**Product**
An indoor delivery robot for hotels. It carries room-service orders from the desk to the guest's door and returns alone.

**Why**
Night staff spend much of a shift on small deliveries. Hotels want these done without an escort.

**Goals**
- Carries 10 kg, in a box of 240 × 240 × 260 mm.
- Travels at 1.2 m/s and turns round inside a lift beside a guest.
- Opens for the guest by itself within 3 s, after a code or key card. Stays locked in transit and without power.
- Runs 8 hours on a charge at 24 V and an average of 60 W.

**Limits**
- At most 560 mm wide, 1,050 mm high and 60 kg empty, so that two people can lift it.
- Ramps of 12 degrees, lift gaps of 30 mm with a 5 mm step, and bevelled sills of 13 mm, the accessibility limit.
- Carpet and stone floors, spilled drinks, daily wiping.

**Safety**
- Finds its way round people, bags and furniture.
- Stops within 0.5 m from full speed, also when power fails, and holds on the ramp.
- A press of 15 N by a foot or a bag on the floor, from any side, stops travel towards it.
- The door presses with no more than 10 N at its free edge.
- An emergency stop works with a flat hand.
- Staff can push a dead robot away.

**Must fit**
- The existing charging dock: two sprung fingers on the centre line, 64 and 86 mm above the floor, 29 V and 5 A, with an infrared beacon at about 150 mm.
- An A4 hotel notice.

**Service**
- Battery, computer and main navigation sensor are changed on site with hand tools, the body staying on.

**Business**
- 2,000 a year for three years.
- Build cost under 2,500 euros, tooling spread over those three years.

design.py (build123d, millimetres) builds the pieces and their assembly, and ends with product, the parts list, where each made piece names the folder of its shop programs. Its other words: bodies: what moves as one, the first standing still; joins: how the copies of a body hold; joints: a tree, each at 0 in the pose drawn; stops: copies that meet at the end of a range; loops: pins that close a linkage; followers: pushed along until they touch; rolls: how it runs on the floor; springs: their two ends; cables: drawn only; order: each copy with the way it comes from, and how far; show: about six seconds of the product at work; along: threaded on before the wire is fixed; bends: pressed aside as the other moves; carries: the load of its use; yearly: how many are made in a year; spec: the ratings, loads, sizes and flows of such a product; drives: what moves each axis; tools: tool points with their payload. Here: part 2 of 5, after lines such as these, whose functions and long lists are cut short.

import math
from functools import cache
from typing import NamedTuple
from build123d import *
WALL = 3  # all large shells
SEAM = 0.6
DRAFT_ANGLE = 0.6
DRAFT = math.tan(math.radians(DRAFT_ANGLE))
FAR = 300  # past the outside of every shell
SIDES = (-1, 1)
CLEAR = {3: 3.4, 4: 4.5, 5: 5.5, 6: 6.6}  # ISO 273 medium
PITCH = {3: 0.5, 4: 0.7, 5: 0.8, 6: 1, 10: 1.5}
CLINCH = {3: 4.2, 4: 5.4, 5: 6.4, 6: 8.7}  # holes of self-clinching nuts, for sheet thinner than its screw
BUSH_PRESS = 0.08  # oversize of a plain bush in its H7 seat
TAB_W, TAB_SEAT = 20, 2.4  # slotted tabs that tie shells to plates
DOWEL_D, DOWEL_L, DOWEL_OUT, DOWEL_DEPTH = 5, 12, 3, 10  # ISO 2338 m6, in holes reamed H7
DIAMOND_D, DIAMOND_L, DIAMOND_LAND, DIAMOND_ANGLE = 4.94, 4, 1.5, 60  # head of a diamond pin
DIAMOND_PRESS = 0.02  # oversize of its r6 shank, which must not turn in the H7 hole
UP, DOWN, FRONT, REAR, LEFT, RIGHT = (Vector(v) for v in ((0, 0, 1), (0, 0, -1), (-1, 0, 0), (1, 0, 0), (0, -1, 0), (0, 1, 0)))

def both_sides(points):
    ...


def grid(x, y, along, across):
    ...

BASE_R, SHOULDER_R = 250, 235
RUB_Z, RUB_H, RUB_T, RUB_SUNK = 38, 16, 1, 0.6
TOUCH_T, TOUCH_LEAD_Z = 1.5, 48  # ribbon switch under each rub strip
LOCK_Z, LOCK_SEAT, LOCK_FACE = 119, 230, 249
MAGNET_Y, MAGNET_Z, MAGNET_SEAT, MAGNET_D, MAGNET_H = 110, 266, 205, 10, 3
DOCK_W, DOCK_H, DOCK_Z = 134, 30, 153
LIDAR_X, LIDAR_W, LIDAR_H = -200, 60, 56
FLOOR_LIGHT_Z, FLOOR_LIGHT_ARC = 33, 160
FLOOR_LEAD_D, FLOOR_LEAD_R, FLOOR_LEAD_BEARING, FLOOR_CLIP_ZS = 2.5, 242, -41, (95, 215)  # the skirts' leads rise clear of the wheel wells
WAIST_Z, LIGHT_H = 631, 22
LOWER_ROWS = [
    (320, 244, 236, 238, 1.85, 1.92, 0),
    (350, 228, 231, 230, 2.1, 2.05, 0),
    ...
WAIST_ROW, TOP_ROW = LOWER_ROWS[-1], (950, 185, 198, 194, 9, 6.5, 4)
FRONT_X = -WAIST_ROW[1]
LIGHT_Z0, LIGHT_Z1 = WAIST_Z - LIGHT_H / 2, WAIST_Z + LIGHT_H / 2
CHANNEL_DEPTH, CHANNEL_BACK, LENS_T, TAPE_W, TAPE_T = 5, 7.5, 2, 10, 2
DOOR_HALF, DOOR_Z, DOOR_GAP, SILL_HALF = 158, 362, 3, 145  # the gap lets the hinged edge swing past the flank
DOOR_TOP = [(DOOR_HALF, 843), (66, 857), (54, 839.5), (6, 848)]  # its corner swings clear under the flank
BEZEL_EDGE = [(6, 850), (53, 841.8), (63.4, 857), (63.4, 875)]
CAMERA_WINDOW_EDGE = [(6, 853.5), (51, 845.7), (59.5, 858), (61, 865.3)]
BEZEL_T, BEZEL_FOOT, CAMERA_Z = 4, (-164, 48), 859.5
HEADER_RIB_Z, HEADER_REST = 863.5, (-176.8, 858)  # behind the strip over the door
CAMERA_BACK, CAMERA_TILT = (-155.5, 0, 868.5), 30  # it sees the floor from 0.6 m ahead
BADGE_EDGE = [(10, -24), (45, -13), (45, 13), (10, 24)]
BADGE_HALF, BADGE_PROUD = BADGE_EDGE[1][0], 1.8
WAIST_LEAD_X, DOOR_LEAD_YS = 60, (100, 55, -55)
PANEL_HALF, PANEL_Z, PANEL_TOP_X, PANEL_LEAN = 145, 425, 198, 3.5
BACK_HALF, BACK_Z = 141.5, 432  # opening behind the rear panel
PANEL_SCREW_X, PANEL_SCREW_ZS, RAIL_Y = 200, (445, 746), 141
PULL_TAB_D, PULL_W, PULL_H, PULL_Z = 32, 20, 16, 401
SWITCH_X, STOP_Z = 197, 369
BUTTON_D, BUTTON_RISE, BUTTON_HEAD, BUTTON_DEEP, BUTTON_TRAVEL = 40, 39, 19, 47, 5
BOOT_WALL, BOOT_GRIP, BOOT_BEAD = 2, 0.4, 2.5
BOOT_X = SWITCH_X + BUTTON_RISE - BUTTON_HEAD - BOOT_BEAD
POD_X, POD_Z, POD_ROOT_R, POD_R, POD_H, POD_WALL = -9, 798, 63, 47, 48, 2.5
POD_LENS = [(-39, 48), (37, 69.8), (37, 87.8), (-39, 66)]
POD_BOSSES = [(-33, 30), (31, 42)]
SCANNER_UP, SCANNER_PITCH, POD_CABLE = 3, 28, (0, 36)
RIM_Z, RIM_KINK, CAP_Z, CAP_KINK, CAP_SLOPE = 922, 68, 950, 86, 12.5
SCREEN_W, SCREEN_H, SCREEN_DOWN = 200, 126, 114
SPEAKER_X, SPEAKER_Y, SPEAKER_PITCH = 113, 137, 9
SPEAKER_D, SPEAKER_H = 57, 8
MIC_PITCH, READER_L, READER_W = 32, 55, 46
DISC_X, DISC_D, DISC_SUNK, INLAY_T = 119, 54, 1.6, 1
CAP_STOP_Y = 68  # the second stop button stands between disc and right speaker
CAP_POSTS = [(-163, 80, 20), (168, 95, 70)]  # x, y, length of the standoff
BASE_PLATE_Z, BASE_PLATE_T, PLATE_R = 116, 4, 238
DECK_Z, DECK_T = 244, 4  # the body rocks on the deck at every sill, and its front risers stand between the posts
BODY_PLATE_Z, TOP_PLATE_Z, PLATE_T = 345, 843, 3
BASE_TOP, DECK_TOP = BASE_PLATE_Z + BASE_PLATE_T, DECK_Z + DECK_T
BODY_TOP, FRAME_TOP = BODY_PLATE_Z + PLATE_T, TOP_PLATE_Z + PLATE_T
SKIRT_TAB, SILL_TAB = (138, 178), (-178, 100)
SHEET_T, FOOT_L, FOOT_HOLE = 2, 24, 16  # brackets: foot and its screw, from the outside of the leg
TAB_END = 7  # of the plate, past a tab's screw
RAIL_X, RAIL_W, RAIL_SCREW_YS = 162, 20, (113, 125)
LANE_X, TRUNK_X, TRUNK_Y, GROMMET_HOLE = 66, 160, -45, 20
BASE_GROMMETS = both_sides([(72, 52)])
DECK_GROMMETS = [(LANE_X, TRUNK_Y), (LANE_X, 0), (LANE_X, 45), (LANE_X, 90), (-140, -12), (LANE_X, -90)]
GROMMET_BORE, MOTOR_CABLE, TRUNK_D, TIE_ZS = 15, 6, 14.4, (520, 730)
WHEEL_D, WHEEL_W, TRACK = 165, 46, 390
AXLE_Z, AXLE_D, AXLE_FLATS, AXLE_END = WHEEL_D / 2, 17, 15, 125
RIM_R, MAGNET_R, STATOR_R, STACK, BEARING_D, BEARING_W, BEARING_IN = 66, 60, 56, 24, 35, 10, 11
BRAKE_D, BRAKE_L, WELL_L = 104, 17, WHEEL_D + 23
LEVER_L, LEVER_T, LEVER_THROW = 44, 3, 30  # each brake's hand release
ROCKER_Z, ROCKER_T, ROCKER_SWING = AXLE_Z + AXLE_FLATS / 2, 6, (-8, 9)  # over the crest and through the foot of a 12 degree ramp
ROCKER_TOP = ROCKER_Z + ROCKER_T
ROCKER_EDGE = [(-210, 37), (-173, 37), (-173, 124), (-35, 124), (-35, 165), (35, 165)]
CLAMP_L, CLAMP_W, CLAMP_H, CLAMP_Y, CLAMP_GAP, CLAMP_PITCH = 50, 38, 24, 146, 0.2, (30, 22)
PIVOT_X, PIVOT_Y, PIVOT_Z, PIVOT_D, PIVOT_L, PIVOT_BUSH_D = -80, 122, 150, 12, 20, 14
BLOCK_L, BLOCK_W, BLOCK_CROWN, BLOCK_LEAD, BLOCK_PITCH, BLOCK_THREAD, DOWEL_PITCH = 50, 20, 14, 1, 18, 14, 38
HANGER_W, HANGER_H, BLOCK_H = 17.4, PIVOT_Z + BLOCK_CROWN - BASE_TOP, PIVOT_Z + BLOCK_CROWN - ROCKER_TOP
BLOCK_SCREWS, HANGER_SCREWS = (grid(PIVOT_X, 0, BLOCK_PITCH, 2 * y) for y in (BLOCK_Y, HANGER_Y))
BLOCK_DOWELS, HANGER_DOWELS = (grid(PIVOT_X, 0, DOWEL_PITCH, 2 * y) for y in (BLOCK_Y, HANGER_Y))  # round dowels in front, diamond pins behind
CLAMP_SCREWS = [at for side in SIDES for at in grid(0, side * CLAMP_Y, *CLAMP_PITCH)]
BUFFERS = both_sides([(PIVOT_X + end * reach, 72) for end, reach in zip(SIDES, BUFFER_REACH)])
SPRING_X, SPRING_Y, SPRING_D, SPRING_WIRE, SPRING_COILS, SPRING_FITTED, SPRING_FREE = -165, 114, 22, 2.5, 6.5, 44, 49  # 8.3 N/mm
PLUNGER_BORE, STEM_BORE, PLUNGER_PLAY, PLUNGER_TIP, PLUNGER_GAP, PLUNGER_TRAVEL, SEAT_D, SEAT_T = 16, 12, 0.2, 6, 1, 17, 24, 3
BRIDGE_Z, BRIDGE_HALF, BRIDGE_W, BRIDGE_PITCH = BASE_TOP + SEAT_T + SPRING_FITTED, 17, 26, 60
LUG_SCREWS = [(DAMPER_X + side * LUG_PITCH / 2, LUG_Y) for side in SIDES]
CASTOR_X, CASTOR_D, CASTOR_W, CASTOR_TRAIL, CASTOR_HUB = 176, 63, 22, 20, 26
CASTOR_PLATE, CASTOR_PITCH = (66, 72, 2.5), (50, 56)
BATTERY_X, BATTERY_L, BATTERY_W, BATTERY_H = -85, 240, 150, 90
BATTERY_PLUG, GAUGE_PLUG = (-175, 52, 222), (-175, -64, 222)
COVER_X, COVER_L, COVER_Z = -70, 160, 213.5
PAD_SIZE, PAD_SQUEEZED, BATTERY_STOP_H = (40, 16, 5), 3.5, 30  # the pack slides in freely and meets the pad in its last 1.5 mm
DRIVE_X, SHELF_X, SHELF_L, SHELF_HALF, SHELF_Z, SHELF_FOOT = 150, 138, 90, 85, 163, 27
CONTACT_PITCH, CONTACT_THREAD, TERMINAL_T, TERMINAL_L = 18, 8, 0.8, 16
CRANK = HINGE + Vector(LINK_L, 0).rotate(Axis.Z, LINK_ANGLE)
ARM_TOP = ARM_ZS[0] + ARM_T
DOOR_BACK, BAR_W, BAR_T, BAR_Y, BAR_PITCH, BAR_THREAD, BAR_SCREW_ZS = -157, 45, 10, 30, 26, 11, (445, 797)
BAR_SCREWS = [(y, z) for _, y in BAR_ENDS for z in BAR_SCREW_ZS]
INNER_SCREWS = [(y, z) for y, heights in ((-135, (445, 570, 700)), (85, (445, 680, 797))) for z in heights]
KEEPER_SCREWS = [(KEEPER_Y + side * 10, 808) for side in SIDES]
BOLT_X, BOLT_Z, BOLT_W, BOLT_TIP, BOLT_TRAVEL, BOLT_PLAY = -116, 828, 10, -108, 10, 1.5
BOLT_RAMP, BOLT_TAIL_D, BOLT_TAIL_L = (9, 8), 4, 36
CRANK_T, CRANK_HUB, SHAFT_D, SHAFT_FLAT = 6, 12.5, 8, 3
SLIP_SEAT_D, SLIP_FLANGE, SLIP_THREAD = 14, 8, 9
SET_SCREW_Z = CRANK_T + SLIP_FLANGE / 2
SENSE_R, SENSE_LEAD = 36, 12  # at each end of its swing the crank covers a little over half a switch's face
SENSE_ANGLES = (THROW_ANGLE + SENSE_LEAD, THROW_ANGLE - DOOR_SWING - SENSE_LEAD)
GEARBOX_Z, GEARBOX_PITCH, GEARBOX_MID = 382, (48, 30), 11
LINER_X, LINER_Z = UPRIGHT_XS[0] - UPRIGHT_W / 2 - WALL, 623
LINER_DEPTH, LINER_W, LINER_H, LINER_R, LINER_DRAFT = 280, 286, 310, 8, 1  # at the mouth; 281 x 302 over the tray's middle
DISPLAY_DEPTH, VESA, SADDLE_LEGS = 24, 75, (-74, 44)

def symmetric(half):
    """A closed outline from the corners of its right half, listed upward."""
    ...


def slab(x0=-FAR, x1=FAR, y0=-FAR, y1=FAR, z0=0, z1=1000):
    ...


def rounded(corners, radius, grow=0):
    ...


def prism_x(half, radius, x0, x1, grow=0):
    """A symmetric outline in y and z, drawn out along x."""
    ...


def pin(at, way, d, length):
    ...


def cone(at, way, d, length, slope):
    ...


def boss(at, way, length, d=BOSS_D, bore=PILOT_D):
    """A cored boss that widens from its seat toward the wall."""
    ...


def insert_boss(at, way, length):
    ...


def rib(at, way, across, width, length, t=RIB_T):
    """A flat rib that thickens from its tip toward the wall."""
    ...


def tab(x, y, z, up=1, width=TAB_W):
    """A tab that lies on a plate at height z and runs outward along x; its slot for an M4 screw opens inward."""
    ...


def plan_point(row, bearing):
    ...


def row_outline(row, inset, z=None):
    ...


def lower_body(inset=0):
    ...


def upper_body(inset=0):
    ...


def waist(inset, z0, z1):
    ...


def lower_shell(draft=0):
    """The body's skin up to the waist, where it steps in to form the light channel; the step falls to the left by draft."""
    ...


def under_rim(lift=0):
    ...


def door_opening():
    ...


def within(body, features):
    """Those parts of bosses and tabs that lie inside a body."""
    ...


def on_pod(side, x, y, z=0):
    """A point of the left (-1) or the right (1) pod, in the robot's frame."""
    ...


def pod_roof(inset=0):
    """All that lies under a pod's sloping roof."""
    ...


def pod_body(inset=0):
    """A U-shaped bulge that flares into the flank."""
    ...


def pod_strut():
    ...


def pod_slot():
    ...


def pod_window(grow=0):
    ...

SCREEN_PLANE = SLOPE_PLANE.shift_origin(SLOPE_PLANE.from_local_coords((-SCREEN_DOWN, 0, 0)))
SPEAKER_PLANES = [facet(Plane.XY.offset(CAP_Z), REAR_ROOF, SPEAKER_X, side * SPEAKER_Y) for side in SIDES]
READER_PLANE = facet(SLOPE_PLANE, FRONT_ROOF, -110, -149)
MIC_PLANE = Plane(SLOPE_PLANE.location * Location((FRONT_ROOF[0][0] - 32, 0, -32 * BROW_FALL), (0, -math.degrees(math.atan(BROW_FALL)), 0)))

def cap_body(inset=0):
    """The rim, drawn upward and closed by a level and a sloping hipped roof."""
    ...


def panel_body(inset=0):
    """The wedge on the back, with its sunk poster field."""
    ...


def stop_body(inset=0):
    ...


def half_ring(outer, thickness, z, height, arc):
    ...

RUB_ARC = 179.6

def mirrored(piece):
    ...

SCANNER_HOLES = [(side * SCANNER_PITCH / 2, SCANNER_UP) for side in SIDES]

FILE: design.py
def make_door():
    bosses = ((insert_boss, BAR_SCREWS), (boss, INNER_SCREWS + KEEPER_SCREWS))
    with BuildPart() as door:
        add(upper_body() & slab(z0=LIGHT_Z1, z1=RIM_Z))
        add(upper_body(WALL) & slab(z0=LIGHT_Z1 + 2.5), mode=Mode.SUBTRACT)
        add(waist(CHANNEL_BACK - 1.5, LIGHT_Z0, LIGHT_Z1 + 10), mode=Mode.SUBTRACT)
        add(lower_shell())
        add(prism_x([(DOOR_HALF, DOOR_Z), *DOOR_TOP], 7, -FAR, 0), mode=Mode.INTERSECT)
        for body, high in ((lower_body, False), (upper_body, True)):
            add(within(body(WALL / 3), [kind((DOOR_BACK - WALL, y, z), FRONT, 50) for kind, seats in bosses for y, z in seats if (z > WAIST_Z) == high]))
        add([pin((DOOR_BACK, y, WAIST_Z), FRONT, 5, 40) for y in DOOR_LEAD_YS], mode=Mode.SUBTRACT)
    return door.part


def light_lens(zone, parting):
    """A length of the channel-shaped lens round the waist; its groove is drafted from a parting plane."""
    edge = [(inset, LIGHT_H / 2 - 0.2 + DRAFT * inset) for inset in (CHANNEL_DEPTH + 1, -0.6)]
    groove = Solid.extrude_taper(Pos(0, 0, WAIST_Z) * (parting * Face.make_rect(2 * FAR, LIGHT_H - 5)), parting.z_dir * 40, DRAFT_ANGLE)
    with BuildPart() as lens:
        add(Solid.make_loft([row_outline(WAIST_ROW, inset, WAIST_Z + side * half) for side in SIDES for inset, half in edge[::-side]], ruled=True))
        add(zone, mode=Mode.INTERSECT)
        add(waist(CHANNEL_DEPTH, LIGHT_Z0 - 1, LIGHT_Z1 + 1), mode=Mode.SUBTRACT)
        add(waist(LENS_T, LIGHT_Z0, LIGHT_Z1) & groove, mode=Mode.SUBTRACT)
    return lens.part


def light_tape(zone):
    with BuildPart() as tape:
        add(waist(CHANNEL_DEPTH - TAPE_T, WAIST_Z - TAPE_W / 2, WAIST_Z + TAPE_W / 2))
        add(zone, mode=Mode.INTERSECT)
        add(waist(CHANNEL_DEPTH, LIGHT_Z0 - 1, LIGHT_Z1 + 1), mode=Mode.SUBTRACT)
    return tape.part


def flank_zone(short=0):
    return slab(y1=-PANEL_HALF - 2 - short).cut(slab(x1=0, y0=-DOOR_HALF - DOOR_GAP - short))


def door_zone(short=0):
    return slab(x1=0, y0=short - DOOR_HALF, y1=-BADGE_HALF - 0.3 - short)


def make_waist_lens():
    return light_lens(flank_zone(), Plane.XZ.offset(PANEL_HALF))


def make_door_lens():
    return light_lens(door_zone(), Plane(FRONT * 160, LEFT, FRONT))


def make_badge():
    """A sunk field in a bevelled rim; its rib is glued to the floor of the light channel."""
    with BuildPart() as badge:
        for z, grow in ((0, 0), (1, 0), (3, -4)):
            with BuildSketch(Plane.XY.offset(z)):
                add(rounded(symmetric(BADGE_EDGE), 8, grow))
        loft(ruled=True)
        for z, grow in ((3, -6), (2, -7.5)):
            with BuildSketch(Plane.XY.offset(z)):
                add(rounded(symmetric(BADGE_EDGE), 8, grow))
        loft(ruled=True, mode=Mode.SUBTRACT)
        with BuildSketch():
            RectangleRounded(24, 16, 4)
            RectangleRounded(20, 12, 2, mode=Mode.SUBTRACT)
        extrude(amount=-CHANNEL_DEPTH - BADGE_PROUD, taper=1)
    return badge.part


@cache
def ahead_of_panel(gap=SEAM):
    """The flanks, where the rear panel's sides and its lower wall meet them."""
    meets = [(rear * (1 - ((BACK_HALF + 1) / half) ** n) ** (1 / n) + gap, z) for z, _, rear, half, _, n, _ in (*LOWER_ROWS[2:], TOP_ROW)]
    with BuildPart() as flanks:
        with BuildSketch(Plane.XZ):
            Polygon((0, meets[0][1]), *meets, (0, meets[-1][1]), align=None)
        extrude(amount=FAR, both=True)
        with BuildSketch(Plane.XY.offset(BACK_Z + 2)):
            with BuildLine():
                points = [(p.X + gap + SEAM, p.Y) for p in (plan_point(LOWER_ROWS[3], bearing) for bearing in range(-48, 49, 12))]
                for k in range(0, 8, 2):
                    ThreePointArc(*points[k : k + 3])
                Line(points[-1], points[0])
            make_face()
        extrude(amount=-40)
    return flanks.part


def make_rear_panel(drilled=True):
    with BuildPart() as panel:
        add(panel_body())
        add(slab(x0=160, z1=RIM_Z - SEAM / 2), mode=Mode.INTERSECT)
        add(panel_body(WALL), mode=Mode.SUBTRACT)
        pads = [slab(PANEL_SCREW_X - 6, FAR, *sorted((side * RAIL_Y, side * FAR)), z - 5, z + 5) for side in SIDES for z in PANEL_SCREW_ZS]
        add(within(panel_body(WALL / 3), pads))
        add(ahead_of_panel(), mode=Mode.SUBTRACT)
        if drilled:
            add([pin((PANEL_SCREW_X, side * (RAIL_Y - 1), z), RIGHT * side, CLEAR[3], 10) for side in SIDES for z in PANEL_SCREW_ZS], mode=Mode.SUBTRACT)
    return panel.part


def make_stop_cover():
    """Captive: the bead of its collar lies behind the stop button's head. A flat hand latches the button, and a finger hooked in the window pulls it out again."""
    rim, face = (Vector(x, 0, STOP_Z) for x in (BOOT_X, SWITCH_X + BUTTON_RISE))
    with BuildPart() as cover:
        add(stop_body() & slab(x0=BOOT_X))
        add(stop_body(BOOT_WALL), mode=Mode.SUBTRACT)
        collar, seat = boss(rim, REAR, 30, BUTTON_D + 2 * BOOT_WALL, BUTTON_D - BOOT_GRIP), boss(face, REAR, 10, 18, 14)
        ribs = [rib((BOOT_X, side * (PULL_W / 2 + BOOT_WALL), PULL_Z), REAR, UP, BUTTON_D, 30, BOOT_WALL).cut(pin(rim, REAR, BUTTON_D + BOOT_WALL, 30)) for side in SIDES]
        for feature in (collar, seat, *ribs):
            add(feature & stop_body(BOOT_WALL / 2))
        add(boss(rim, REAR, BOOT_BEAD, BUTTON_D + BOOT_WALL, BUTTON_D - 2 * BOOT_BEAD))
        with BuildSketch(Plane.YZ.offset(BOOT_X)):
            with Locations((0, PULL_Z)):
                RectangleRounded(PULL_W, PULL_H, 4)
        extrude(amount=30, mode=Mode.SUBTRACT)
    return cover.part


def make_camera_bezel():
    """The strip over the door, as wide as the sill, which dips round the camera's window."""
    with BuildPart() as bezel:
        add(upper_body().cut(upper_body(WALL)))
        add(within(upper_body(WALL / 3), [rib((FRONT_X + 13, side * (SILL_HALF - 52), HEADER_RIB_Z), FRONT, RIGHT, 84, 14, t=2) for side in SIDES]))
        add(under_rim(-SEAM / 2) & slab(x1=0, y0=-SILL_HALF, y1=SILL_HALF, z0=TOP_PLATE_Z), mode=Mode.INTERSECT)
        add([door_opening(), slab(x1=FRONT_X + BEZEL_T - 0.5, y0=0.5 - BEZEL_EDGE[-1][0], y1=BEZEL_EDGE[-1][0] - 0.5)], mode=Mode.SUBTRACT)
        add(prism_x(BEZEL_EDGE, 3, FRONT_X, FRONT_X + BEZEL_T) & under_rim(-SEAM / 2))
        add([tab(x, y, FRAME_TOP, width=12) & prism_x(BEZEL_EDGE, 3, FRONT_X + 3, 0, grow=-0.3) for x, y in both_sides([BEZEL_FOOT])])
        add(prism_x([*CAMERA_WINDOW_EDGE[:3], (62, 870)], 3, FRONT_X, FRONT_X + LENS_T, grow=0.3), mode=Mode.SUBTRACT)
        add(prism_x(CAMERA_WINDOW_EDGE, 3, FRONT_X, FRONT_X + BEZEL_T, grow=-1) & slab(y0=-36, y1=36), mode=Mode.SUBTRACT)
    return bezel.part


def make_camera_window():
    with BuildPart() as window:
        extrude(rounded(symmetric([(y, z - CAMERA_Z) for y, z in CAMERA_WINDOW_EDGE]), 3), LENS_T)
    return window.part


@cache
def make_left_pod():
    with BuildPart() as pod:
        add(pod_body() & slab())
        add(pod_body(POD_WALL), mode=Mode.SUBTRACT)
        add([pod_slot().cut(pod_strut()), pod_window()], mode=Mode.SUBTRACT)
        add(within(pod_body(1), [insert_boss((x, y, 0), UP, POD_H) for x, y in POD_BOSSES]))
    return pod.part


def make_right_pod():
    return mirrored(make_left_pod())


@cache
def make_left_pod_lens():
    with BuildPart() as lens:
        add(pod_roof(POD_WALL) & pod_window(3))  # flange for the glue
        add(pod_roof() & Solid.extrude_taper(rounded(POD_LENS, 2.5), UP * POD_H, DRAFT_ANGLE))
        add(pod_roof(POD_WALL + 1.3), mode=Mode.SUBTRACT)
    return lens.part


def make_right_pod_lens():
    return mirrored(make_left_pod_lens())


CAP_SEATS = [Vector(x, side * y, FRAME_TOP + length) for x, y, length in CAP_POSTS for side in SIDES]


def make_cap():
    grille = [(i * SPEAKER_PITCH, j * SPEAKER_PITCH, 0) for i in range(-2, 3) for j in range(-2, 3)]
    holes = [plane.from_local_coords(p) for plane in SPEAKER_PLANES for p in grille]
    holes += [MIC_PLANE.from_local_coords((0, (k - 1.5) * MIC_PITCH, 0)) for k in range(4)]
    with BuildPart() as cap:
        add(cap_body())
        add(under_rim(), mode=Mode.SUBTRACT)
        add(cap_body(WALL), mode=Mode.SUBTRACT)
        add(within(cap_body(WALL / 3), [insert_boss(at, UP, 40) for at in CAP_SEATS]))
        with BuildSketch(SCREEN_PLANE):
            RectangleRounded(SCREEN_H, SCREEN_W, 3)
        extrude(amount=10, dir=UP, both=True, mode=Mode.SUBTRACT)
        with BuildSketch(READER_PLANE.offset(-INLAY_T)):
            RectangleRounded(READER_L + 1, READER_W + 1, 3)
        extrude(amount=5, dir=UP, mode=Mode.SUBTRACT)
        add(pin((DISC_X, 0, CAP_Z - DISC_SUNK), UP, DISC_D + SEAM, 5), mode=Mode.SUBTRACT)
        add(pin((DISC_X, CAP_STOP_Y, CAP_Z - 2 * WALL), UP, 22.3, 4 * WALL), mode=Mode.SUBTRACT)  # stop button
        add([pin(at - UP * 6, UP, 3, 12) for at in holes], mode=Mode.SUBTRACT)
    return cap.part


def make_reader_window():
    with BuildPart() as window:
        with BuildSketch():
            RectangleRounded(READER_L, READER_W, 2.5)
        extrude(amount=INLAY_T)
    return window.part


def make_antenna_window():
    with BuildPart() as window:
        with BuildSketch():
            Circle(DISC_D / 2)
        extrude(amount=INLAY_T)
    return window.part


# ---------------------------------------------------------------- bought units in cases: places, sizes and plugs

EAR_T, PLUG_L = 2, 8


class Unit(NamedTuple):
    """A case that stands on z = 0 of its place. ports: the side that each plug points to, how far along it, how high."""

    place: Location
    size: tuple
    ports: dict
    holes: tuple = ()

    def socket(self, name):
        way, along, z = self.ports[name]
        return Vector(way.X * self.size[0] / 2 + abs(way.Y) * along, way.Y * self.size[1] / 2 + abs(way.X) * along, z)

    def plug(self, name, out=0):
        """Where the cable leaves a plug, or a point further out, in the robot's frame."""
        return (self.place * Pos(self.socket(name) + self.ports[name][0] * (PLUG_L + out))).position

    def feet(self):
        return [tuple((self.place * Pos(at)).position)[:2] for at in self.holes]


def under_cap(plane):
    return Pos(0, 0, -WALL) * plane.location * Rot(180, 0, 0)


POD_AT = [Plane(on_pod(side, 0, 0), REAR, on_pod(side, 0, 0, 1) - on_pod(side, 0, 0)).location for side in SIDES]
IN_POD = [POD_AT[0], POD_AT[1] * Rot(0, 0, 180)]  # y up on both sides
MOTOR_LANE = BASE_GROMMETS[1][1]
DRIVE = Unit(
    Pos(DRIVE_X, 0, BASE_TOP),
    (97, 128, 31),
    {"left": (FRONT, -MOTOR_LANE, 22), "right": (FRONT, MOTOR_LANE, 22), "power": (FRONT, 26, 22), "enable": (FRONT, 2, 22), "can": (REAR, 54, 22)},
    grid(0, 0, 44, 140),
)
COMPUTER_PORTS = ("dock", "camera", "gauge", "display", "router", "door", "imu", "power", "signals", "drive")  # in two staggered rows that face the service opening
COMPUTER = Unit(
    Pos(SHELF_X, 0, SHELF_Z + SHEET_T),
    (106, 130, 45),
    {name: (REAR, 12 * k - 54, (33, 15)[k % 2]) for k, name in enumerate(COMPUTER_PORTS)},
    grid(0, 0, 60, 142),
)
ROUTER = Unit(Pos(-50, 0, COVER_Z + SHEET_T), (100, 70, 24), {"lidar": (FRONT, DECK_GROMMETS[4][1], 12), "computer": (REAR, -22, 12), "power": (REAR, 20, 12), "antenna": (LEFT, 15, 12)}, grid(0, 0, 70, 82))
IMU = Unit(Pos(0, 0, DECK_TOP), (40, 36, 22), {"usb": (REAR, 0, 15)}, both_sides([(0, 24)]))
LIDAR = Unit(Pos(LIDAR_X, 0, DECK_Z), (LIDAR_W, LIDAR_W, LIDAR_H), {"data": (REAR, DECK_GROMMETS[4][1], 44), "power": (REAR, 12, 44)}, grid(0, 0, 44, 44))
RECEIVER = Unit(Plane((LOCK_SEAT, 0, DOCK_Z), RIGHT, REAR).location, (76, 20, 8), {"usb": (FRONT, 0, 4)}, [(-30, 0), (30, 0)])
CAMERA = Unit(Location(CAMERA_BACK, (0, -90 - CAMERA_TILT, 0)), (22, 80, 22), {"usb": (LEFT, 0, 7)}, both_sides([(2, 22.5)]))
DISPLAY = Unit(
    SCREEN_PLANE.offset(-DISPLAY_DEPTH).location,
    (148, 228, 20),
    {
        "left speaker": (REAR, -100, 8), "power": (REAR, -60, 8), "data": (REAR, -40, 8), "right speaker": (REAR, 100, 8),
        "left scanner": (LEFT, 55, 8), "right scanner": (RIGHT, 55, 8), "reader": (LEFT, -60, 8), "microphones": (FRONT, 85, 8),
    },
    grid(0, 0, VESA, VESA),  # VESA MIS-D 75
)
SCANNERS = [Unit(at * Pos(0, SCANNER_UP), (38, 38, 20), {"usb": (RIGHT, -3, 12)}, [(x, 0) for x, _ in SCANNER_HOLES]) for at in IN_POD]
POD_LIGHTS = [Unit(at * Pos(0, 62), (50, 10, 6), {"power": (LEFT, 2.5, 3)}) for at in IN_POD]
END_SWITCHES = [Unit(Pos(CRANK + Vector(SENSE_R, 0).rotate(Axis.Z, angle) + Vector(0, -9, BODY_TOP)), (16, 30, 7), {"signal": (LEFT, 0, 3.5)}, [(-4, -6), (4, -6)]) for angle in SENSE_ANGLES]
LATCH = Unit(Pos(BOLT_X, BOLT_TIP + 39, TOP_PLATE_Z) * Rot(0, 180, 0), (27, 54, 28), {"power": (FRONT, 0, 15)}, grid(0, 0, 36, 40))
MICROPHONES = Unit(under_cap(MIC_PLANE), (16, 110, 7), {"usb": (LEFT, 0, 4)})
READER = Unit(under_cap(READER_PLANE), (50, 40, 7), {"usb": (FRONT, 0, 4)})
ANTENNA = Unit(under_cap(Plane((DISC_X, 0, CAP_Z))), (40, 40, 7), {"coax": (FRONT, 0, 4)})
SPEAKER_AT, SPEAKER_TAG = [Pos(0, 0, -WALL) * plane.location for plane in SPEAKER_PLANES], Vector(-24, 0, -6.5)


def case(unit, eared=0, threaded=0, plug=(14, 9)):
    """A unit's case with its plugs in; on a flange for screws of size eared, or with threads of size threaded."""
    length, width, height = unit.size
    with BuildPart() as box:
        with BuildSketch():
            RectangleRounded(length, width, 3)
        extrude(amount=height)
        if eared:
            x, y = (max(abs(at[k]) for at in unit.holes) + eared + 1 for k in (0, 1))
            with BuildSketch():
                RectangleRounded(max(2 * x, length - 8), max(2 * y, width - 8), 3)
                with Locations(*unit.holes):
                    Circle(CLEAR[eared] / 2, mode=Mode.SUBTRACT)
            extrude(amount=EAR_T)
        if threaded:
            add([pin(at, UP, threaded, 7) for at in unit.holes], mode=Mode.SUBTRACT)
        for name, (way, _, _) in unit.ports.items():
            with BuildSketch(Plane(unit.socket(name), UP.cross(way), way)):
                Trapezoid(*plug, 80)  # keyed
            extrude(amount=PLUG_L)
    return box.part


SMALL_PLUG = (7, 4)


def finned(unit, pitch):
    length, width, height = unit.size
    with BuildPart() as box:
        add(case(unit, eared=4))
        with Locations((0, 0, height)), GridLocations(0, pitch, 1, width // pitch - 1):
            Box(length, pitch / 2, 8, mode=Mode.SUBTRACT)
    return box.part


def make_servo_drive():
    return finned(DRIVE, 10)


def make_computer():
    return finned(COMPUTER, 8)


def make_router():
    return case(ROUTER, eared=4)


def make_inertial_sensor():
    return case(IMU, eared=4, plug=SMALL_PLUG)

def turret(unit, d, height, plug):
    with BuildPart() as scanner:
        add(case(unit, threaded=3, plug=plug))
        with BuildSketch(Plane.XY.offset(unit.size[2])):
            Circle(d / 2)
        extrude(amount=height, taper=4)
        fillet(scanner.edges().sort_by(Axis.Z)[-1], 2)
    return scanner.part


def make_lidar():
    return turret(LIDAR, 56, 20, (14, 9))


def make_pod_scanner():
    return turret(SCANNERS[0]._replace(ports={}), 35, 19, SMALL_PLUG)


def make_dock_receiver():
    with BuildPart() as receiver:
        add(case(RECEIVER, threaded=3, plug=SMALL_PLUG))
        with Locations((0, 0, RECEIVER.size[2])), GridLocations(16, 0, 3, 1):
            Sphere(3)
    return receiver.part


def make_depth_camera():
    with BuildPart() as camera:
        add(case(CAMERA, threaded=3, plug=(12, 7)))
        with Locations((5, 0, CAMERA.size[2])), GridLocations(0, 25, 1, 3):
            Cylinder(3, 3)
    return camera.part


def make_touch_screen():
    with BuildPart() as screen:
        add(case(DISPLAY, threaded=4, plug=(12, 7)))
        with BuildSketch(Plane.XY.offset(DISPLAY.size[2])):
            with Locations((-0.4, 0)):
                RectangleRounded(SCREEN_H - 1.4, SCREEN_W - 0.8, 3)
        extrude(amount=DISPLAY_DEPTH - DISPLAY.size[2])
    return screen.part


def make_pod_light():
    return case(POD_LIGHTS[0], plug=SMALL_PLUG)


def make_microphone_array():
    with BuildPart() as array:
        add(case(MICROPHONES, plug=SMALL_PLUG))
        with GridLocations(0, MIC_PITCH, 1, 4):
            Cylinder(3, 2, mode=Mode.SUBTRACT)
    return array.part


def make_card_reader():
    return case(READER, plug=SMALL_PLUG)


def make_antenna():
    return case(ANTENNA, plug=SMALL_PLUG)


def make_end_switch():
    unit = END_SWITCHES[0]
    with BuildPart() as switch:
        add(case(unit, plug=SMALL_PLUG))
        with BuildSketch():
            with Locations((0, 9)):
                RectangleRounded(16, 12, 3)
        extrude(amount=ARM_TOP - CRANK_T - 2 - BODY_TOP)  # senses across 2 mm
        with Locations(*unit.holes):
            Hole(CLEAR[3] / 2)
    return switch.part


BOLT_L = 36


def make_latch():
    with BuildPart() as latch:
        add(case(LATCH, eared=3, plug=SMALL_PLUG))
        with Locations((0, -LATCH.size[1] / 2, TOP_PLATE_Z - BOLT_Z)):
            Box(BOLT_W + 0.2, 2 * (BOLT_L - 12 + BOLT_TRAVEL), BOLT_W + 0.2, mode=Mode.SUBTRACT)
        add(pin((0, 0, TOP_PLATE_Z - BOLT_Z), RIGHT, BOLT_TAIL_D + 0.2, LATCH.size[1]), mode=Mode.SUBTRACT)
    return latch.part


def make_latch_bolt():
    """The closing keeper rides up its ramp. Without power it is drawn by its knob, from the back, over the liner."""
    half, (run, rise) = BOLT_W / 2, BOLT_RAMP
    with BuildPart() as bolt:
        with BuildSketch():
            Polygon((run - half, 0), (half, 0), (half, BOLT_L), (-half, BOLT_L), (-half, rise), align=None)
        extrude(amount=half, both=True)
        add([pin((0, BOLT_L, 0), RIGHT, BOLT_TAIL_D, BOLT_TAIL_L), pin((0, BOLT_L + BOLT_TAIL_L, 0), RIGHT, 14, 3)])
    return bolt.part


def make_battery():
    plug, gauge = (Vector(at) - Vector(BATTERY_X, 0, BASE_TOP) for at in (BATTERY_PLUG, GAUGE_PLUG))
    with BuildPart() as pack:
        Box(BATTERY_L, BATTERY_W, BATTERY_H, align=(Align.CENTER, Align.CENTER, Align.MIN))
        fillet(pack.edges(), 4)
        add(slab(plug.X - 22, plug.X, plug.Y - 8, plug.Y + 8, BATTERY_H, plug.Z + 5))  # XT60
        add(slab(gauge.X - 14, gauge.X, gauge.Y - 5, gauge.Y + 5, BATTERY_H, gauge.Z + 3))
        with BuildSketch(Plane.XY.offset(55)):  # handle
            with Locations((-BATTERY_L / 2, 0)):
                RectangleRounded(44, 96, 10)
                RectangleRounded(34, 86, 5, mode=Mode.SUBTRACT)
        extrude(amount=14)
    return pack.part


def make_battery_pad():
    with BuildPart() as pad:
        Box(*PAD_SIZE, align=(Align.CENTER, Align.CENTER, Align.MAX))
    return pad.part


def make_speaker():
    r = SPEAKER_D / 2
    with BuildPart() as speaker:
        with BuildSketch(Plane.XZ):
            Polygon((0, -2), (8, -3.5), (r - 1.5, -0.7), (r - 1.5, 0), (r, 0), (r, -1.5), (r - 5, -5), (11, -5), (11, -SPEAKER_H), (0, -SPEAKER_H), align=None)
        revolve(axis=Axis.Z)
        add(slab(SPEAKER_TAG.X, -16, -5, 5, SPEAKER_TAG.Z - 1, -4.5))  # terminals
    return speaker.part


def make_waist_tape():
    return light_tape(flank_zone(4))


def make_door_tape():
    return light_tape(door_zone(4))


def make_floor_tape():
    with BuildPart() as tape:
        add(half_ring(BASE_R - WALL, TAPE_T, -TAPE_W / 2, TAPE_W, FLOOR_LIGHT_ARC))
        with PolarLocations(FLOOR_LEAD_R + 0.5, 1, FLOOR_LEAD_BEARING):  # plug
            Box(7, 10, TAPE_W)
    return tape.part


def make_touch_strip():
    """The rub strip on it is the first to meet a foot or a bag, and closes it."""
    return half_ring(BASE_R - RUB_SUNK + TOUCH_T, TOUCH_T, 0, RUB_H, RUB_ARC)


# ---------------------------------------------------------------- hub motor: axle along z, the wheel's outer side up

AXLE_IN = TRACK / 2 - AXLE_END


@cache
def make_motor_stator():
    with BuildPart() as stator:
        with BuildSketch():
            Circle(STATOR_R)
            with PolarLocations(47.5, 27):
                Rectangle(11, 5, mode=Mode.SUBTRACT)
            with PolarLocations(STATOR_R - 1, 27):
                Rectangle(6, 2, mode=Mode.SUBTRACT)
            Circle(35, mode=Mode.SUBTRACT)
        extrude(amount=STACK / 2, both=True)
        Cylinder(36, 4)
        Cylinder(AXLE_D / 2 + 2, 2 * BEARING_IN - 0.1)
        add(pin((0, 0, -AXLE_IN), UP, AXLE_D, AXLE_IN + WHEEL_W / 2 + BRAKE_L + LEVER_T))
        chamfer(stator.edges().sort_by(Axis.Z)[0], 0.8)
        with Locations(*[(0, side * (AXLE_FLATS / 2 + 2), -AXLE_IN) for side in SIDES]):
            Box(AXLE_D, 4, 82, mode=Mode.SUBTRACT)
    return stator.part


def make_motor_winding():
    with BuildPart() as winding:
        with BuildSketch():
            with PolarLocations(47.5, 27):
                Rectangle(11, 5)
        extrude(amount=STACK / 2, both=True)
        with Locations((0, 0, STACK / 2 + 2), (0, 0, -STACK / 2 - 2)):  # end turns
            Cylinder(54, 4)
        Cylinder(41, 2 * STACK, mode=Mode.SUBTRACT)
    return winding.part


def make_motor_encoder():
    with BuildPart() as encoder:
        with BuildSketch(Plane.XY.offset(2)):
            Circle(30)
            Circle(14, mode=Mode.SUBTRACT)
        extrude(amount=6)
    return encoder.part


def make_motor_brake():
    """Keyed to the axle's outer end. Its springs press a lining on the rotor's cover unless its coil is fed."""
    face, back, r = WHEEL_W / 2 + 0.2, WHEEL_W / 2 + BRAKE_L, BRAKE_D / 2
    return turned((AXLE_D / 2, face + 1), (r - 14, face + 1), (r - 14, face - 2), (r, face - 2), (r, back - 2), (r - 2, back), (AXLE_D / 2, back))


def make_brake_lever():
    """Hangs just inside the skirt's lower edge. Pushed over, its ball ramp lifts the brake without power and drops into a notch."""
    with BuildPart() as lever:
        with BuildSketch(Plane.XY.offset(WHEEL_W / 2 + BRAKE_L + 0.1)):
            Circle(18)
            SlotCenterPoint((LEVER_L / 2, 0), (0, 0), 12)
            Circle(AXLE_D / 2 + 0.05, mode=Mode.SUBTRACT)
        extrude(amount=LEVER_T)
    return lever.part


def make_motor_rotor():
    half, hub, out = WHEEL_W / 2, BEARING_D / 2, BEARING_IN + BEARING_W
    side = [(RIM_R, half), (MAGNET_R, half), (MAGNET_R - 3, half - 2), (hub + 8, half - 2), (hub + 5, half), (hub - 3, half), (hub - 3, out), (hub, out), (hub, BEARING_IN), (hub + 4, BEARING_IN), (hub + 6, half - 5), (MAGNET_R, half - 5)]
    with BuildPart() as rotor:
        with BuildSketch(Plane.XZ):
            Polygon(*side, *[(r, -z) for r, z in reversed(side)], align=None)
        revolve(axis=Axis.Z)
        with PolarLocations(MAGNET_R - 1.4, 30):  # 15 pole pairs
            Box(4, 10, STACK)
    return rotor.part


def make_motor_bearing():
    """6003-2RS."""
    with BuildPart() as bearing:
        with BuildSketch(Plane.XZ):
            Polygon(*[(r, z) for r, z in ((AXLE_D / 2 + 0.02, 0), (BEARING_D / 2, 0), (BEARING_D / 2, BEARING_W), (AXLE_D / 2 + 0.02, BEARING_W))], align=None)
            with Locations((13, 0), (13, BEARING_W)):
                Rectangle(3, 1, mode=Mode.SUBTRACT)
        revolve(axis=Axis.Z)
    return bearing.part


def make_tyre():
    with BuildPart() as tyre:
        Cylinder(WHEEL_D / 2, WHEEL_W)
        fillet(tyre.edges().filter_by(GeomType.CIRCLE), 9)
        with Locations((0, 0, -7), (0, 0, 7)):
            Torus(WHEEL_D / 2, 1.5, mode=Mode.SUBTRACT)
        Hole(RIM_R)
    return tyre.part


# ---------------------------------------------------------------- castor: the plate's top at z = 0, the wheel trailing at +x

CASTOR_AXLE = Vector(CASTOR_TRAIL, 0, CASTOR_D / 2 - ROCKER_Z)
FORK_TOP, FORK_T = -CASTOR_PLATE[2] - 8, 2.5


def make_castor_plate():
    length, width, t = CASTOR_PLATE
    with BuildPart() as plate:
        with BuildSketch():
            RectangleRounded(length, width, 6)
            with GridLocations(*CASTOR_PITCH, 2, 2):
                Circle(CLEAR[6] / 2, mode=Mode.SUBTRACT)
        extrude(amount=-t)
        with BuildSketch(Plane.XZ):  # upper ball race and riveted king pin
            under = FORK_TOP - FORK_T - 0.1
            Polygon((0, -t), (0, under - 2), (8, under - 2), (8, under), (5, under), (5, FORK_TOP + 4.1), (20, FORK_TOP + 4.1), (16, -t), align=None)
        revolve(axis=Axis.Z)
    return plate.part


def make_castor_fork():
    with BuildPart() as fork:
        with BuildSketch(Plane.YZ):
            with Locations((0, FORK_TOP - ROCKER_Z)):
                RectangleRounded(CASTOR_HUB + 2 * FORK_T, 2 * ROCKER_Z, 2 * FORK_T)
                RectangleRounded(CASTOR_HUB, 2 * (ROCKER_Z - FORK_T), FORK_T, mode=Mode.SUBTRACT)
        extrude(amount=CASTOR_D, both=True)
        with BuildSketch(Plane.XZ):
            add(rounded([(-14, FORK_TOP - 1), (CASTOR_AXLE.X, CASTOR_AXLE.Z), (14, FORK_TOP - 1)], 0, 8))
        extrude(amount=CASTOR_HUB, both=True, mode=Mode.INTERSECT)
        add(cone((0, 0, FORK_TOP - 0.5), UP, 44, 4.5, -0.4))  # lower ball race
        add(pin((0, 0, 0), DOWN, 10.2, 20), mode=Mode.SUBTRACT)
        with Locations(Plane.XZ.shift_origin(CASTOR_AXLE)):
            Cylinder(3, CASTOR_HUB)
        for side in SIDES:  # bolt head and nut
            with BuildSketch(Plane(CASTOR_AXLE + RIGHT * side * (CASTOR_HUB / 2 + FORK_T), REAR, RIGHT * side)):
                RegularPolygon(5, 6, major_radius=False)
            extrude(amount=4)
    return fork.part


def make_castor_wheel():
    with BuildPart() as wheel:
        Cylinder(CASTOR_D / 2, CASTOR_W, rotation=(90, 0, 0))
        fillet(wheel.edges().filter_by(GeomType.CIRCLE), 4)
        with GridLocations(0, CASTOR_W, 1, 2):
            Cylinder(22, 10, rotation=(90, 0, 0), mode=Mode.SUBTRACT)
        Cylinder(9, CASTOR_HUB - 0.4, rotation=(90, 0, 0))
        Cylinder(3.05, CASTOR_HUB, rotation=(90, 0, 0), mode=Mode.SUBTRACT)
    return wheel.part


# ---------------------------------------------------------------- door motor: mounting face at z = 0, shaft along +z, motor at -x

GEARBOX_SIZE, CAN_D, CAN_L = (58, 40, 33), 31.5, 52
CAN_END = -GEARBOX_MID - GEARBOX_SIZE[0] / 2 - CAN_L
CAN_TAGS = [Vector(CAN_END - 8, side * 10.4, -GEARBOX_SIZE[2] / 2) for side in SIDES]
GEARBOX_HOLES = grid(-GEARBOX_MID, 0, *GEARBOX_PITCH)


def make_door_gearbox():
    length, width, height = GEARBOX_SIZE
    with BuildPart() as gearbox:
        with BuildSketch():
            with Locations((-GEARBOX_MID, 0)):
                RectangleRounded(length, width, 3)
        extrude(amount=-height)
        Cylinder(6.5, 2)
        Hole(SHAFT_D / 2 + 0.05)
        with Locations(*GEARBOX_HOLES):
            Hole(2, 6)
    return gearbox.part


def make_door_motor():
    end = Vector(CAN_END, 0, CAN_TAGS[0].Z)
    with BuildPart() as motor:
        add(pin(end, REAR, CAN_D, CAN_L))
        fillet(motor.edges().sort_by(Axis.X)[0], 1.5)
        add(pin(end, FRONT, 12.6, 2.4))
    return motor.part


def make_door_motor_tags():
    with BuildPart() as tags:
        with Locations(*[tip + REAR * 4 for tip in CAN_TAGS]):
            Box(8, 0.5, 2.8)
            Cylinder(0.6, 3, rotation=(90, 0, 0), mode=Mode.SUBTRACT)
    return tags.part


def make_door_shaft():
    with BuildPart() as shaft:
        add(pin((0, 0, 15), DOWN, SHAFT_D, 15 + GEARBOX_SIZE[2]))
        chamfer(shaft.edges().filter_by(GeomType.CIRCLE), 0.4)
        add(slab(x0=SHAFT_FLAT, z0=3), mode=Mode.SUBTRACT)
    return shaft.part


def make_slip_hub():
    """The crank lies from z = 0 up, between the linings of hub and nut."""
    with BuildPart() as hub:
        add([pin((0, 0, CRANK_T), UP, 2 * CRANK_HUB, SLIP_FLANGE), pin((0, 0, 0), UP, SLIP_SEAT_D - 0.05, CRANK_T), pin((0, 0, 0), DOWN, SLIP_SEAT_D, SLIP_THREAD)])
        Hole(SHAFT_D / 2 + 0.02)
        ends = hub.edges().group_by(Axis.Z)
        chamfer(ends[0] + ends[-1], 0.5)
        add(pin((0, 0, SET_SCREW_Z), FRONT, 4, CRANK_HUB + 1), mode=Mode.SUBTRACT)
    return hub.part


def make_slip_nut():
    """With its disc spring and lining."""
    with BuildPart() as nut:
        add([pin((0, 0, 0), DOWN, 2 * CRANK_HUB, 3), hexagon(19, -8, 5)])
        Hole(SLIP_SEAT_D / 2)
    return nut.part


# ---------------------------------------------------------------- panel controls: the panel's face at z = 0


def make_stop_body():
    with BuildPart() as body:
        add(pin((0, 0, 0), UP, 29.5, 11))
        fillet(body.edges().sort_by(Axis.Z)[-1], 1.2)
        add(pin((0, 0, 0), DOWN, 22, 13))
        add(pin((0, 0, 11), DOWN, 18.3, BUTTON_TRAVEL + 1), mode=Mode.SUBTRACT)
    return body.part


def make_stop_head():
    with BuildPart() as head:
        add(pin((0, 0, BUTTON_RISE), DOWN, BUTTON_D, BUTTON_HEAD))
        fillet(head.edges().sort_by(Axis.Z)[-1], 9.5)
        fillet(head.edges().sort_by(Axis.Z)[0], 1.5)
        add(pin((0, 0, 10.2), UP, 18, 20))
    return head.part


def make_stop_nut():
    with BuildPart() as nut:
        with BuildSketch(Plane.XY.offset(-SHEET_T)):
            Circle(14.5)
            with PolarLocations(14.5, 12):
                Circle(1.5, mode=Mode.SUBTRACT)
            Circle(11, mode=Mode.SUBTRACT)
        extrude(amount=-6)
    return nut.part


def make_stop_contacts():
    with BuildPart() as contacts:
        with BuildSketch(Plane.XY.offset(-13)):
            RectangleRounded(29.5, 29.5, 2)
        extrude(amount=-6)
        with BuildSketch(Plane.XY.offset(-BUTTON_DEEP)):
            with GridLocations(10, 0, 2, 1):
                Rectangle(9.7, 38)
        extrude(amount=BUTTON_DEEP - 19)
        with Locations((0, 0, 8 - BUTTON_DEEP)), GridLocations(10, 38, 2, 2):  # screw terminals
            Box(4.5, 12, 4.5, mode=Mode.SUBTRACT)
    return contacts.part


def make_rocker_switch():
    with BuildPart() as switch:
        add([slab(-9.5, 9.5, -6.35, 6.35, -11, 0), slab(-10.5, 10.5, -7.5, 7.5, 0, 2)])
        with BuildSketch(Plane.XZ):
            Polygon((-8, 2), (8, 2), (8, 5), (-8, 3), align=None)
        extrude(amount=5, both=True)
        with Locations((-3.5, 0, -14), (3.5, 0, -14)):
            Box(0.8, 4.8, 6.2)
    return switch.part


def make_charge_socket():
    with BuildPart() as socket:
        add([pin((0, 0, 0), UP, 10, 2), pin((0, 0, 0), DOWN, 8, 8), pin((0, 0, 0), DOWN, 6.5, 13)])
        add(pin((0, 0, 2), DOWN, 5.7, 10), mode=Mode.SUBTRACT)
        add(pin((0, 0, 1), DOWN, 2, 10))
    return socket.part


def make_socket_nut():
    with BuildPart() as nut:
        with BuildSketch():
            RegularPolygon(6.5, 6, major_radius=False)
            Circle(4, mode=Mode.SUBTRACT)
        extrude(amount=4)
    return nut.part


def make_ring_terminal():
    with BuildPart() as terminal:
        with BuildSketch():
            Circle(3.3)
            Rectangle(8, 3.6, align=(Align.MIN, Align.CENTER))
            Circle(1.6, mode=Mode.SUBTRACT)
        extrude(amount=TERMINAL_T)
        add(pin((TERMINAL_L, 0, 2.5), FRONT, 4.9, 10.5))
    return terminal.part


# ---------------------------------------------------------------- standard parts


def turned(*profile):
    """A solid of revolution about z, from the corners (r, z) of its section."""
    with BuildPart() as body:
        with BuildSketch(Plane.XZ):
            Polygon(*profile, align=None)
        revolve(axis=Axis.Z)
    return body.part


def hexagon(across, z, height):
    with BuildSketch(Plane.XY.offset(z), mode=Mode.PRIVATE) as section:
        RegularPolygon(across / 2, 6, major_radius=False)
    return Solid.extrude(section.sketch.face(), UP * height)


HEADS = {  # diameter, height, diameter of the top, key
    ("ISO4762", 6): (10, 6, 10, 5),
    ("ISO7380", 4): (7.6, 2.2, 4, 2.5),
    ("ISO7380", 5): (9.5, 2.75, 5, 3),
    ("ISO7380", 6): (10.5, 3.3, 6, 4),
    ("ISO7045", 3): (5.6, 2.4, 3.2, 2),
    ("TAPPING", 4.2): (8, 3.5, 5.2, 2.5),
}


@cache
def make_screw(standard, d, length):
    head, height, top, key = HEADS[standard, d]
    with BuildPart() as screw:
        add(turned((0, -length), (0.4 * d, -length), (d / 2, 0.1 * d - length), (d / 2, 0), (head / 2, 0), (head / 2, height / 3), (top / 2, height), (0, height)))
        add(hexagon(key, 0.45 * height, height), mode=Mode.SUBTRACT)
    return screw.part


def make_flange_bolt():
    with BuildPart() as bolt:
        add(turned((0, -16), (2.4, -16), (3, -15.4), (3, 0), (7.1, 0), (7.1, 1.1), (4.8, 2.2), (0, 2.2)))
        add(hexagon(10, 0, 6.6))
    return bolt.part


def make_set_screw():
    with BuildPart() as screw:
        add(turned((0, -6), (1.5, -6), (2, -5.5), (2, 0), (0, 0)))
        add(hexagon(2, -2.3, 3), mode=Mode.SUBTRACT)
    return screw.part


SHOULDER_SCREWS = {12: (10, 16, 3, 18, 8, 6), 6: (5, 9.5, 2.4, 10, 4.5, 3)}  # ISO 7379: thread, its length and neck, head, its height, key


def make_shoulder_screw(d, length):
    size, reach, neck, head, height, key = SHOULDER_SCREWS[d]
    r, crest, root = d / 2 - 0.02, size / 2, 0.4 * size
    with BuildPart() as screw:
        add(turned((0, -reach), (root, -reach), (crest, crest - root - reach), (crest, -neck), (root, -neck), (root, 0), (r - 0.3, 0), (r, 0.3), (r, length), (head / 2, length), (head / 2, length + height), (0, length + height)))
        add(hexagon(key, length + 0.4 * height, height), mode=Mode.SUBTRACT)
    return screw.part


def make_bush(bore, d, length, flange):
    r = (d + BUSH_PRESS) / 2
    return turned((bore / 2 + 0.02, 1 - length), (r - 0.3, 1 - length), (r, 1.6 - length), (r, 0), (flange / 2, 0), (flange / 2, 1), (bore / 2 + 0.02, 1))


BUFFER_PLATE = {15: 1.5, 25: 2}


def make_buffer_stud(d, size, length):
    t = BUFFER_PLATE[d]
    return turned((0, -t), (d / 2 - 1, -t), (d / 2 - 1, 0), (size / 2, 0), (size / 2, length - size / 10), (0.4 * size, length), (0, length))


def make_buffer(d, height):
    t, tip, edge = BUFFER_PLATE[d], 0.43 * d, 0.06 * d
    return turned((0, -height), (tip - edge, -height), (tip, edge - height), (d / 2, 0), (d / 2 - 1, 0), (d / 2 - 1, -t), (0, -t))


def make_grommet(panel, passage):
    """Its tapered lip is pushed through the plate from above."""
    r, bore = GROMMET_HOLE / 2, passage / 2
    with BuildPart() as grommet:
        add(turned((bore, 2), (r + 2.5, 2), (r + 2.5, 0), (r, 0), (r, -panel), (r + 0.8, -panel), (r - 0.5, -panel - 2), (bore, -panel - 2)))
        fillet(grommet.edges().group_by(Axis.Z)[-1], 0.8)
    return grommet.part


STANDOFF_FLATS = {3: 5.5, 4: 7}


def make_standoff(d, length):
    across, neck = STANDOFF_FLATS[d], 1.5 * PITCH[d]
    with BuildPart() as standoff:
        add(pin((0, 0, 0), UP, 1.18 * across, length))
        chamfer(standoff.edges().filter_by(GeomType.CIRCLE), 0.08 * across)
        add(hexagon(across, 0, length).rotate(Axis.Z, 30), mode=Mode.INTERSECT)
        add([pin((0, 0, 0), DOWN, d - 1.3 * PITCH[d], neck), pin((0, 0, -neck), DOWN, d, 2 * d - neck)])
        chamfer(standoff.edges().group_by(Axis.Z)[0], 0.6 * PITCH[d])
        add(pin((0, 0, length), DOWN, d, 2 * d), mode=Mode.SUBTRACT)
    return standoff.part


CLINCH_BODY = {3: (6.3, 1.5), 4: (7.9, 2), 5: (8.7, 2), 6: (11, 4)}


def make_clinch_nut(d):
    across, height = CLINCH_BODY[d]
    return turned((d / 2, -0.9), (CLINCH[d] / 2, -0.9), (CLINCH[d] / 2, 0), (across / 2, 0), (across / 2, height), (d / 2, height))


def make_thumb_screw():
    with BuildPart() as screw:
        add(turned((0, -8), (1.6, -8), (2, -7.6), (2, 0), (4, 0), (4, 6), (7.6, 6), (8, 6.4), (8, 9.1), (7.6, 9.5), (0, 9.5)))
        with Locations((0, 0, 8)), PolarLocations(8, 46):
            Box(0.6, 0.6, 5, rotation=(0, 0, 45), mode=Mode.SUBTRACT)
    return screw.part


def make_ring(bore, d, length):
    return turned((bore / 2, 0), (d / 2, 0), (d / 2, length), (bore / 2, length))


def make_dowel():
    r = DOWEL_D / 2
    return turned((0, 0), (r - 0.5, 0), (r, 0.5), (r, DOWEL_L - 0.5), (r - 0.5, DOWEL_L), (0, DOWEL_L))


def make_diamond_pin():
    """Its head is relieved to two lands that face along y: beside a round dowel it keeps a block from turning, and leaves their distance free."""
    r, head, land, slope = (DOWEL_D + DIAMOND_PRESS) / 2, DIAMOND_D / 2, DIAMOND_LAND / 2, math.tan(math.radians(DIAMOND_ANGLE / 2))
    apex = math.sqrt(head**2 - land**2) + land / slope
    with BuildPart() as diamond:
        add(turned((0, 0), (head - 0.5, 0), (head, 0.5), (head, DIAMOND_L), (r, DIAMOND_L), (r, DOWEL_L - 0.5), (r - 0.5, DOWEL_L), (0, DOWEL_L)))
        with BuildSketch():
            Circle(DOWEL_D)
            Polygon((0, -apex), (apex * slope, 0), (0, apex), (-apex * slope, 0), align=None, mode=Mode.SUBTRACT)
        extrude(amount=DIAMOND_L, mode=Mode.SUBTRACT)
    return diamond.part


def make_tie_mount():
    """With its tie drawn tight round the trunk, which runs along z."""
    foot = LINER_X + LINER_DEPTH + WALL - TRUNK_X
    with BuildPart() as mount:
        add([slab(foot, foot + 2, -12.5, 12.5, -12.5, 12.5), slab(foot, -3, -4, 4, -4, 4)])
        Cylinder(TRUNK_D / 2 + 1.2, 3.6)
        Hole(TRUNK_D / 2)
    return mount.part


def make_lead_clip():
    """Holds two leads, which run along z; its foam tape takes the curve of the skirt at +x."""
    wall = BASE_R - WALL - FLOOR_LEAD_R
    with BuildPart() as clip:
        add(slab(wall - 2, wall, -7, 7, -7, 7) & pin((-FLOOR_LEAD_R, 0, -7), UP, 2 * (BASE_R - WALL), 14))
        Cylinder(FLOOR_LEAD_D + 1.2, 8)
        Hole(FLOOR_LEAD_D + 0.1)
    return clip.part


def make_insert():
    return turned((2, -8), (2.5, -8), (2.5, 0), (2, 0))


def make_magnet():
    return turned((0, 0), (MAGNET_D / 2, 0), (MAGNET_D / 2, MAGNET_H), (0, MAGNET_H))


def make_panel_washer():
    return turned((2.65, 0), (7.5, 0), (7.5, 1), (2.65, 1))


# ---------------------------------------------------------------- forms of the frame; holes at a thread's major diameter are tapped


def folded(plane, corners, t, width):
    """A bent strip from the corners of its mid-line, with an inside radius of one thickness, centred on the plane."""
    points = [Vector(corner) for corner in corners]
    normals = [(b - a).normalized().rotate(Axis.Z, 90) for a, b in zip(points, points[1:])]
    mitres = [(m + n) * (t / 2 / (1 + m.dot(n))) for m, n in zip([normals[0], *normals], [*normals, normals[-1]])]
    skins = {side: [p + m * side for p, m in zip(points, mitres)] for side in SIDES}
    with BuildPart() as strip:
        with BuildSketch(plane) as section:
            Polygon(*skins[-1], *reversed(skins[1]), align=None)
            for k in range(1, len(points) - 1):
                for side in SIDES:
                    inside = side * normals[k - 1].cross(normals[k]).Z > 0
                    fillet(section.vertices().sort_by_distance(skins[side][k])[0], t if inside else 2 * t)
        extrude(amount=width / 2, both=True)
    return strip.part


def hat(plane, half, foot_z, crown_z, t, width, foot=FOOT_L - 3):
    """A top-hat section, 2 * half wide inside, with the undersides of feet and crown at the heights given."""
    leg = half + t / 2
    return folded(plane, symmetric([(half + foot, foot_z + t / 2), (leg, foot_z + t / 2), (leg, crown_z + t / 2)]), t, width)


def plate(face, z, t, *holes):
    """A flat piece; holes: (diameter, places)."""
    with BuildPart() as flat:
        with BuildSketch(Plane.XY.offset(z)):
            add(face)
            for d, places in holes:
                with Locations(*places):
                    Circle(d / 2, mode=Mode.SUBTRACT)
        extrude(amount=t)
    return flat.part


def through(places, d, z, t):
    """Upright holes in a level flange whose underside is at z."""
    return [pin((x, y, z), UP, d, t) for x, y in places]


def tapped(at, way, d, depth):
    """A blind thread, and the drilled hole that runs three pitches further."""
    core, floor = (d - PITCH[d]) / 2, depth + 3 * PITCH[d]
    return Plane(at, z_dir=way) * turned((0, 0), (d / 2, 0), (d / 2, depth), (core, depth), (core, floor), (0, floor + 0.6 * core))


def dowel_hole(at):
    """Reamed upward from z = 0, a little deeper than the dowel goes."""
    r, core, floor = DOWEL_D / 2, DOWEL_D / 2 - 0.1, DOWEL_DEPTH + 0.5
    return Pos(at) * turned((0, 0), (r, 0), (r, DOWEL_DEPTH), (core, DOWEL_DEPTH), (core, floor), (0, floor + 0.6 * core))


def round_plate():
    """The outline of base plate and deck, which ends just past each skirt tab's screw."""
    x, y = SKIRT_TAB
    with BuildSketch(mode=Mode.PRIVATE) as disc:
        Circle(PLATE_R)
        with GridLocations(2 * (x + TAB_END + 30), 2 * (y - TAB_W / 2 + 26), 2, 2):
            RectangleRounded(60, 60, 3, mode=Mode.SUBTRACT)
    return disc.face()


SKIRT_SCREWS = grid(0, 0, 2 * SKIRT_TAB[0], 2 * SKIRT_TAB[1])
RAIL_SCREWS = both_sides([(RAIL_X, y) for y in RAIL_SCREW_YS])
CAP_SCREWS = [(at.X, at.Y) for at in CAP_SEATS]


# ---------------------------------------------------------------- suspension


def make_rocker():
    with BuildSketch() as shape:
        add(rounded([*[(x, -y) for x, y in ROCKER_EDGE], *reversed(ROCKER_EDGE)], 8))
        with Locations((-70, 0)):
            RectangleRounded(100, 90, 20, mode=Mode.SUBTRACT)
    return plate(shape.face(), ROCKER_Z, ROCKER_T, (CLEAR[6], BLOCK_SCREWS), (DOWEL_D, BLOCK_DOWELS), (6, CLAMP_SCREWS + BUFFERS + grid(-CASTOR_X, 0, *CASTOR_PITCH)), (4, LUG_SCREWS))


CLAMP_SLOT = (AXLE_D + 0.2, AXLE_FLATS - CLAMP_GAP, 0.5)  # width, depth, lead-in


def make_axle_clamp():
    """Its slot is shallower than the axle's flats, so the screws, at 3 N m, squeeze the axle against the rocker."""
    width, depth, lead = CLAMP_SLOT
    with BuildPart() as clamp:
        Box(CLAMP_L, CLAMP_W, CLAMP_H, align=(Align.CENTER, Align.CENTER, Align.MAX))
        Box(width, CLAMP_W, 2 * depth, mode=Mode.SUBTRACT)
        chamfer(clamp.edges().filter_by(Axis.Y).group_by(Axis.Z)[-1].sort_by(Axis.X)[1:3], lead)
        with GridLocations(*CLAMP_PITCH, 2, 2):
            Hole(CLEAR[6] / 2)
    return clamp.part


BLOCK_HOLES, BLOCK_PINS = ([(side * pitch / 2, 0, 0) for side in SIDES] for pitch in (BLOCK_PITCH, DOWEL_PITCH))


def make_pivot_block():
    """Stands on the rocker and reaches up through the base plate; its chamfer leads it past the hanger's bush at +y."""
    with BuildPart() as block:
        Box(BLOCK_L, BLOCK_W, BLOCK_H, align=(Align.CENTER, Align.CENTER, Align.MIN))
        chamfer(block.edges().group_by(Axis.Z)[-1].sort_by(Axis.Y)[-1], BLOCK_LEAD)
        add([*[tapped(at, UP, 6, BLOCK_THREAD) for at in BLOCK_HOLES], *[dowel_hole(at) for at in BLOCK_PINS]], mode=Mode.SUBTRACT)
        with Locations(Plane.XZ.shift_origin((0, 0, PIVOT_Z - ROCKER_TOP))):
            Hole(5)
    return block.part


def make_hanger():
    """The base plate hangs from it."""
    with BuildPart() as hanger:
        Box(BLOCK_L, HANGER_W, HANGER_H, align=(Align.CENTER, Align.CENTER, Align.MIN))
        with Locations(Plane.XZ.shift_origin((0, 0, PIVOT_Z - BASE_TOP))):
            Hole(PIVOT_BUSH_D / 2)  # H7
        chamfer(hanger.edges().filter_by(GeomType.CIRCLE), 0.5)
        add([*[tapped(at, UP, 6, BLOCK_THREAD) for at in BLOCK_HOLES], *[dowel_hole(at) for at in BLOCK_PINS]], mode=Mode.SUBTRACT)
    return hanger.part


def make_spring():
    with BuildPart() as spring:
        with BuildSketch():
            Circle(SPRING_D / 2)
            Circle(SPRING_D / 2 - SPRING_WIRE, mode=Mode.SUBTRACT)
        extrude(amount=SPRING_FITTED)
    return spring.part


PLUNGER_NOSE, PLUNGER_PILOT, PLUNGER_STEM = BASE_TOP - ROCKER_TOP - PLUNGER_GAP, BRIDGE_Z - PLUNGER_TRAVEL - BASE_TOP, BRIDGE_Z + SHEET_T + 3 - BASE_TOP
PLUNGER_CROWN = 2

def make_spring_plunger():
    """Its collar lies on z = 0. The nose slides in the base plate and the stem in the bridge, which the spring's pilot meets before the coils close."""
    nose, stem = ((bore - PLUNGER_PLAY) / 2 for bore in (PLUNGER_BORE, STEM_BORE))
    below = [(0, -PLUNGER_NOSE), (PLUNGER_TIP / 2, -PLUNGER_NOSE), (nose, PLUNGER_CROWN - PLUNGER_NOSE), (nose, 0), (SEAT_D / 2, 0)]
    above = [(SEAT_D / 2, SEAT_T), (nose, SEAT_T), (nose, PLUNGER_PILOT), (stem, PLUNGER_PILOT), (stem, PLUNGER_STEM - 1), (stem - 1, PLUNGER_STEM), (0, PLUNGER_STEM)]
    return turned(*below, *above)
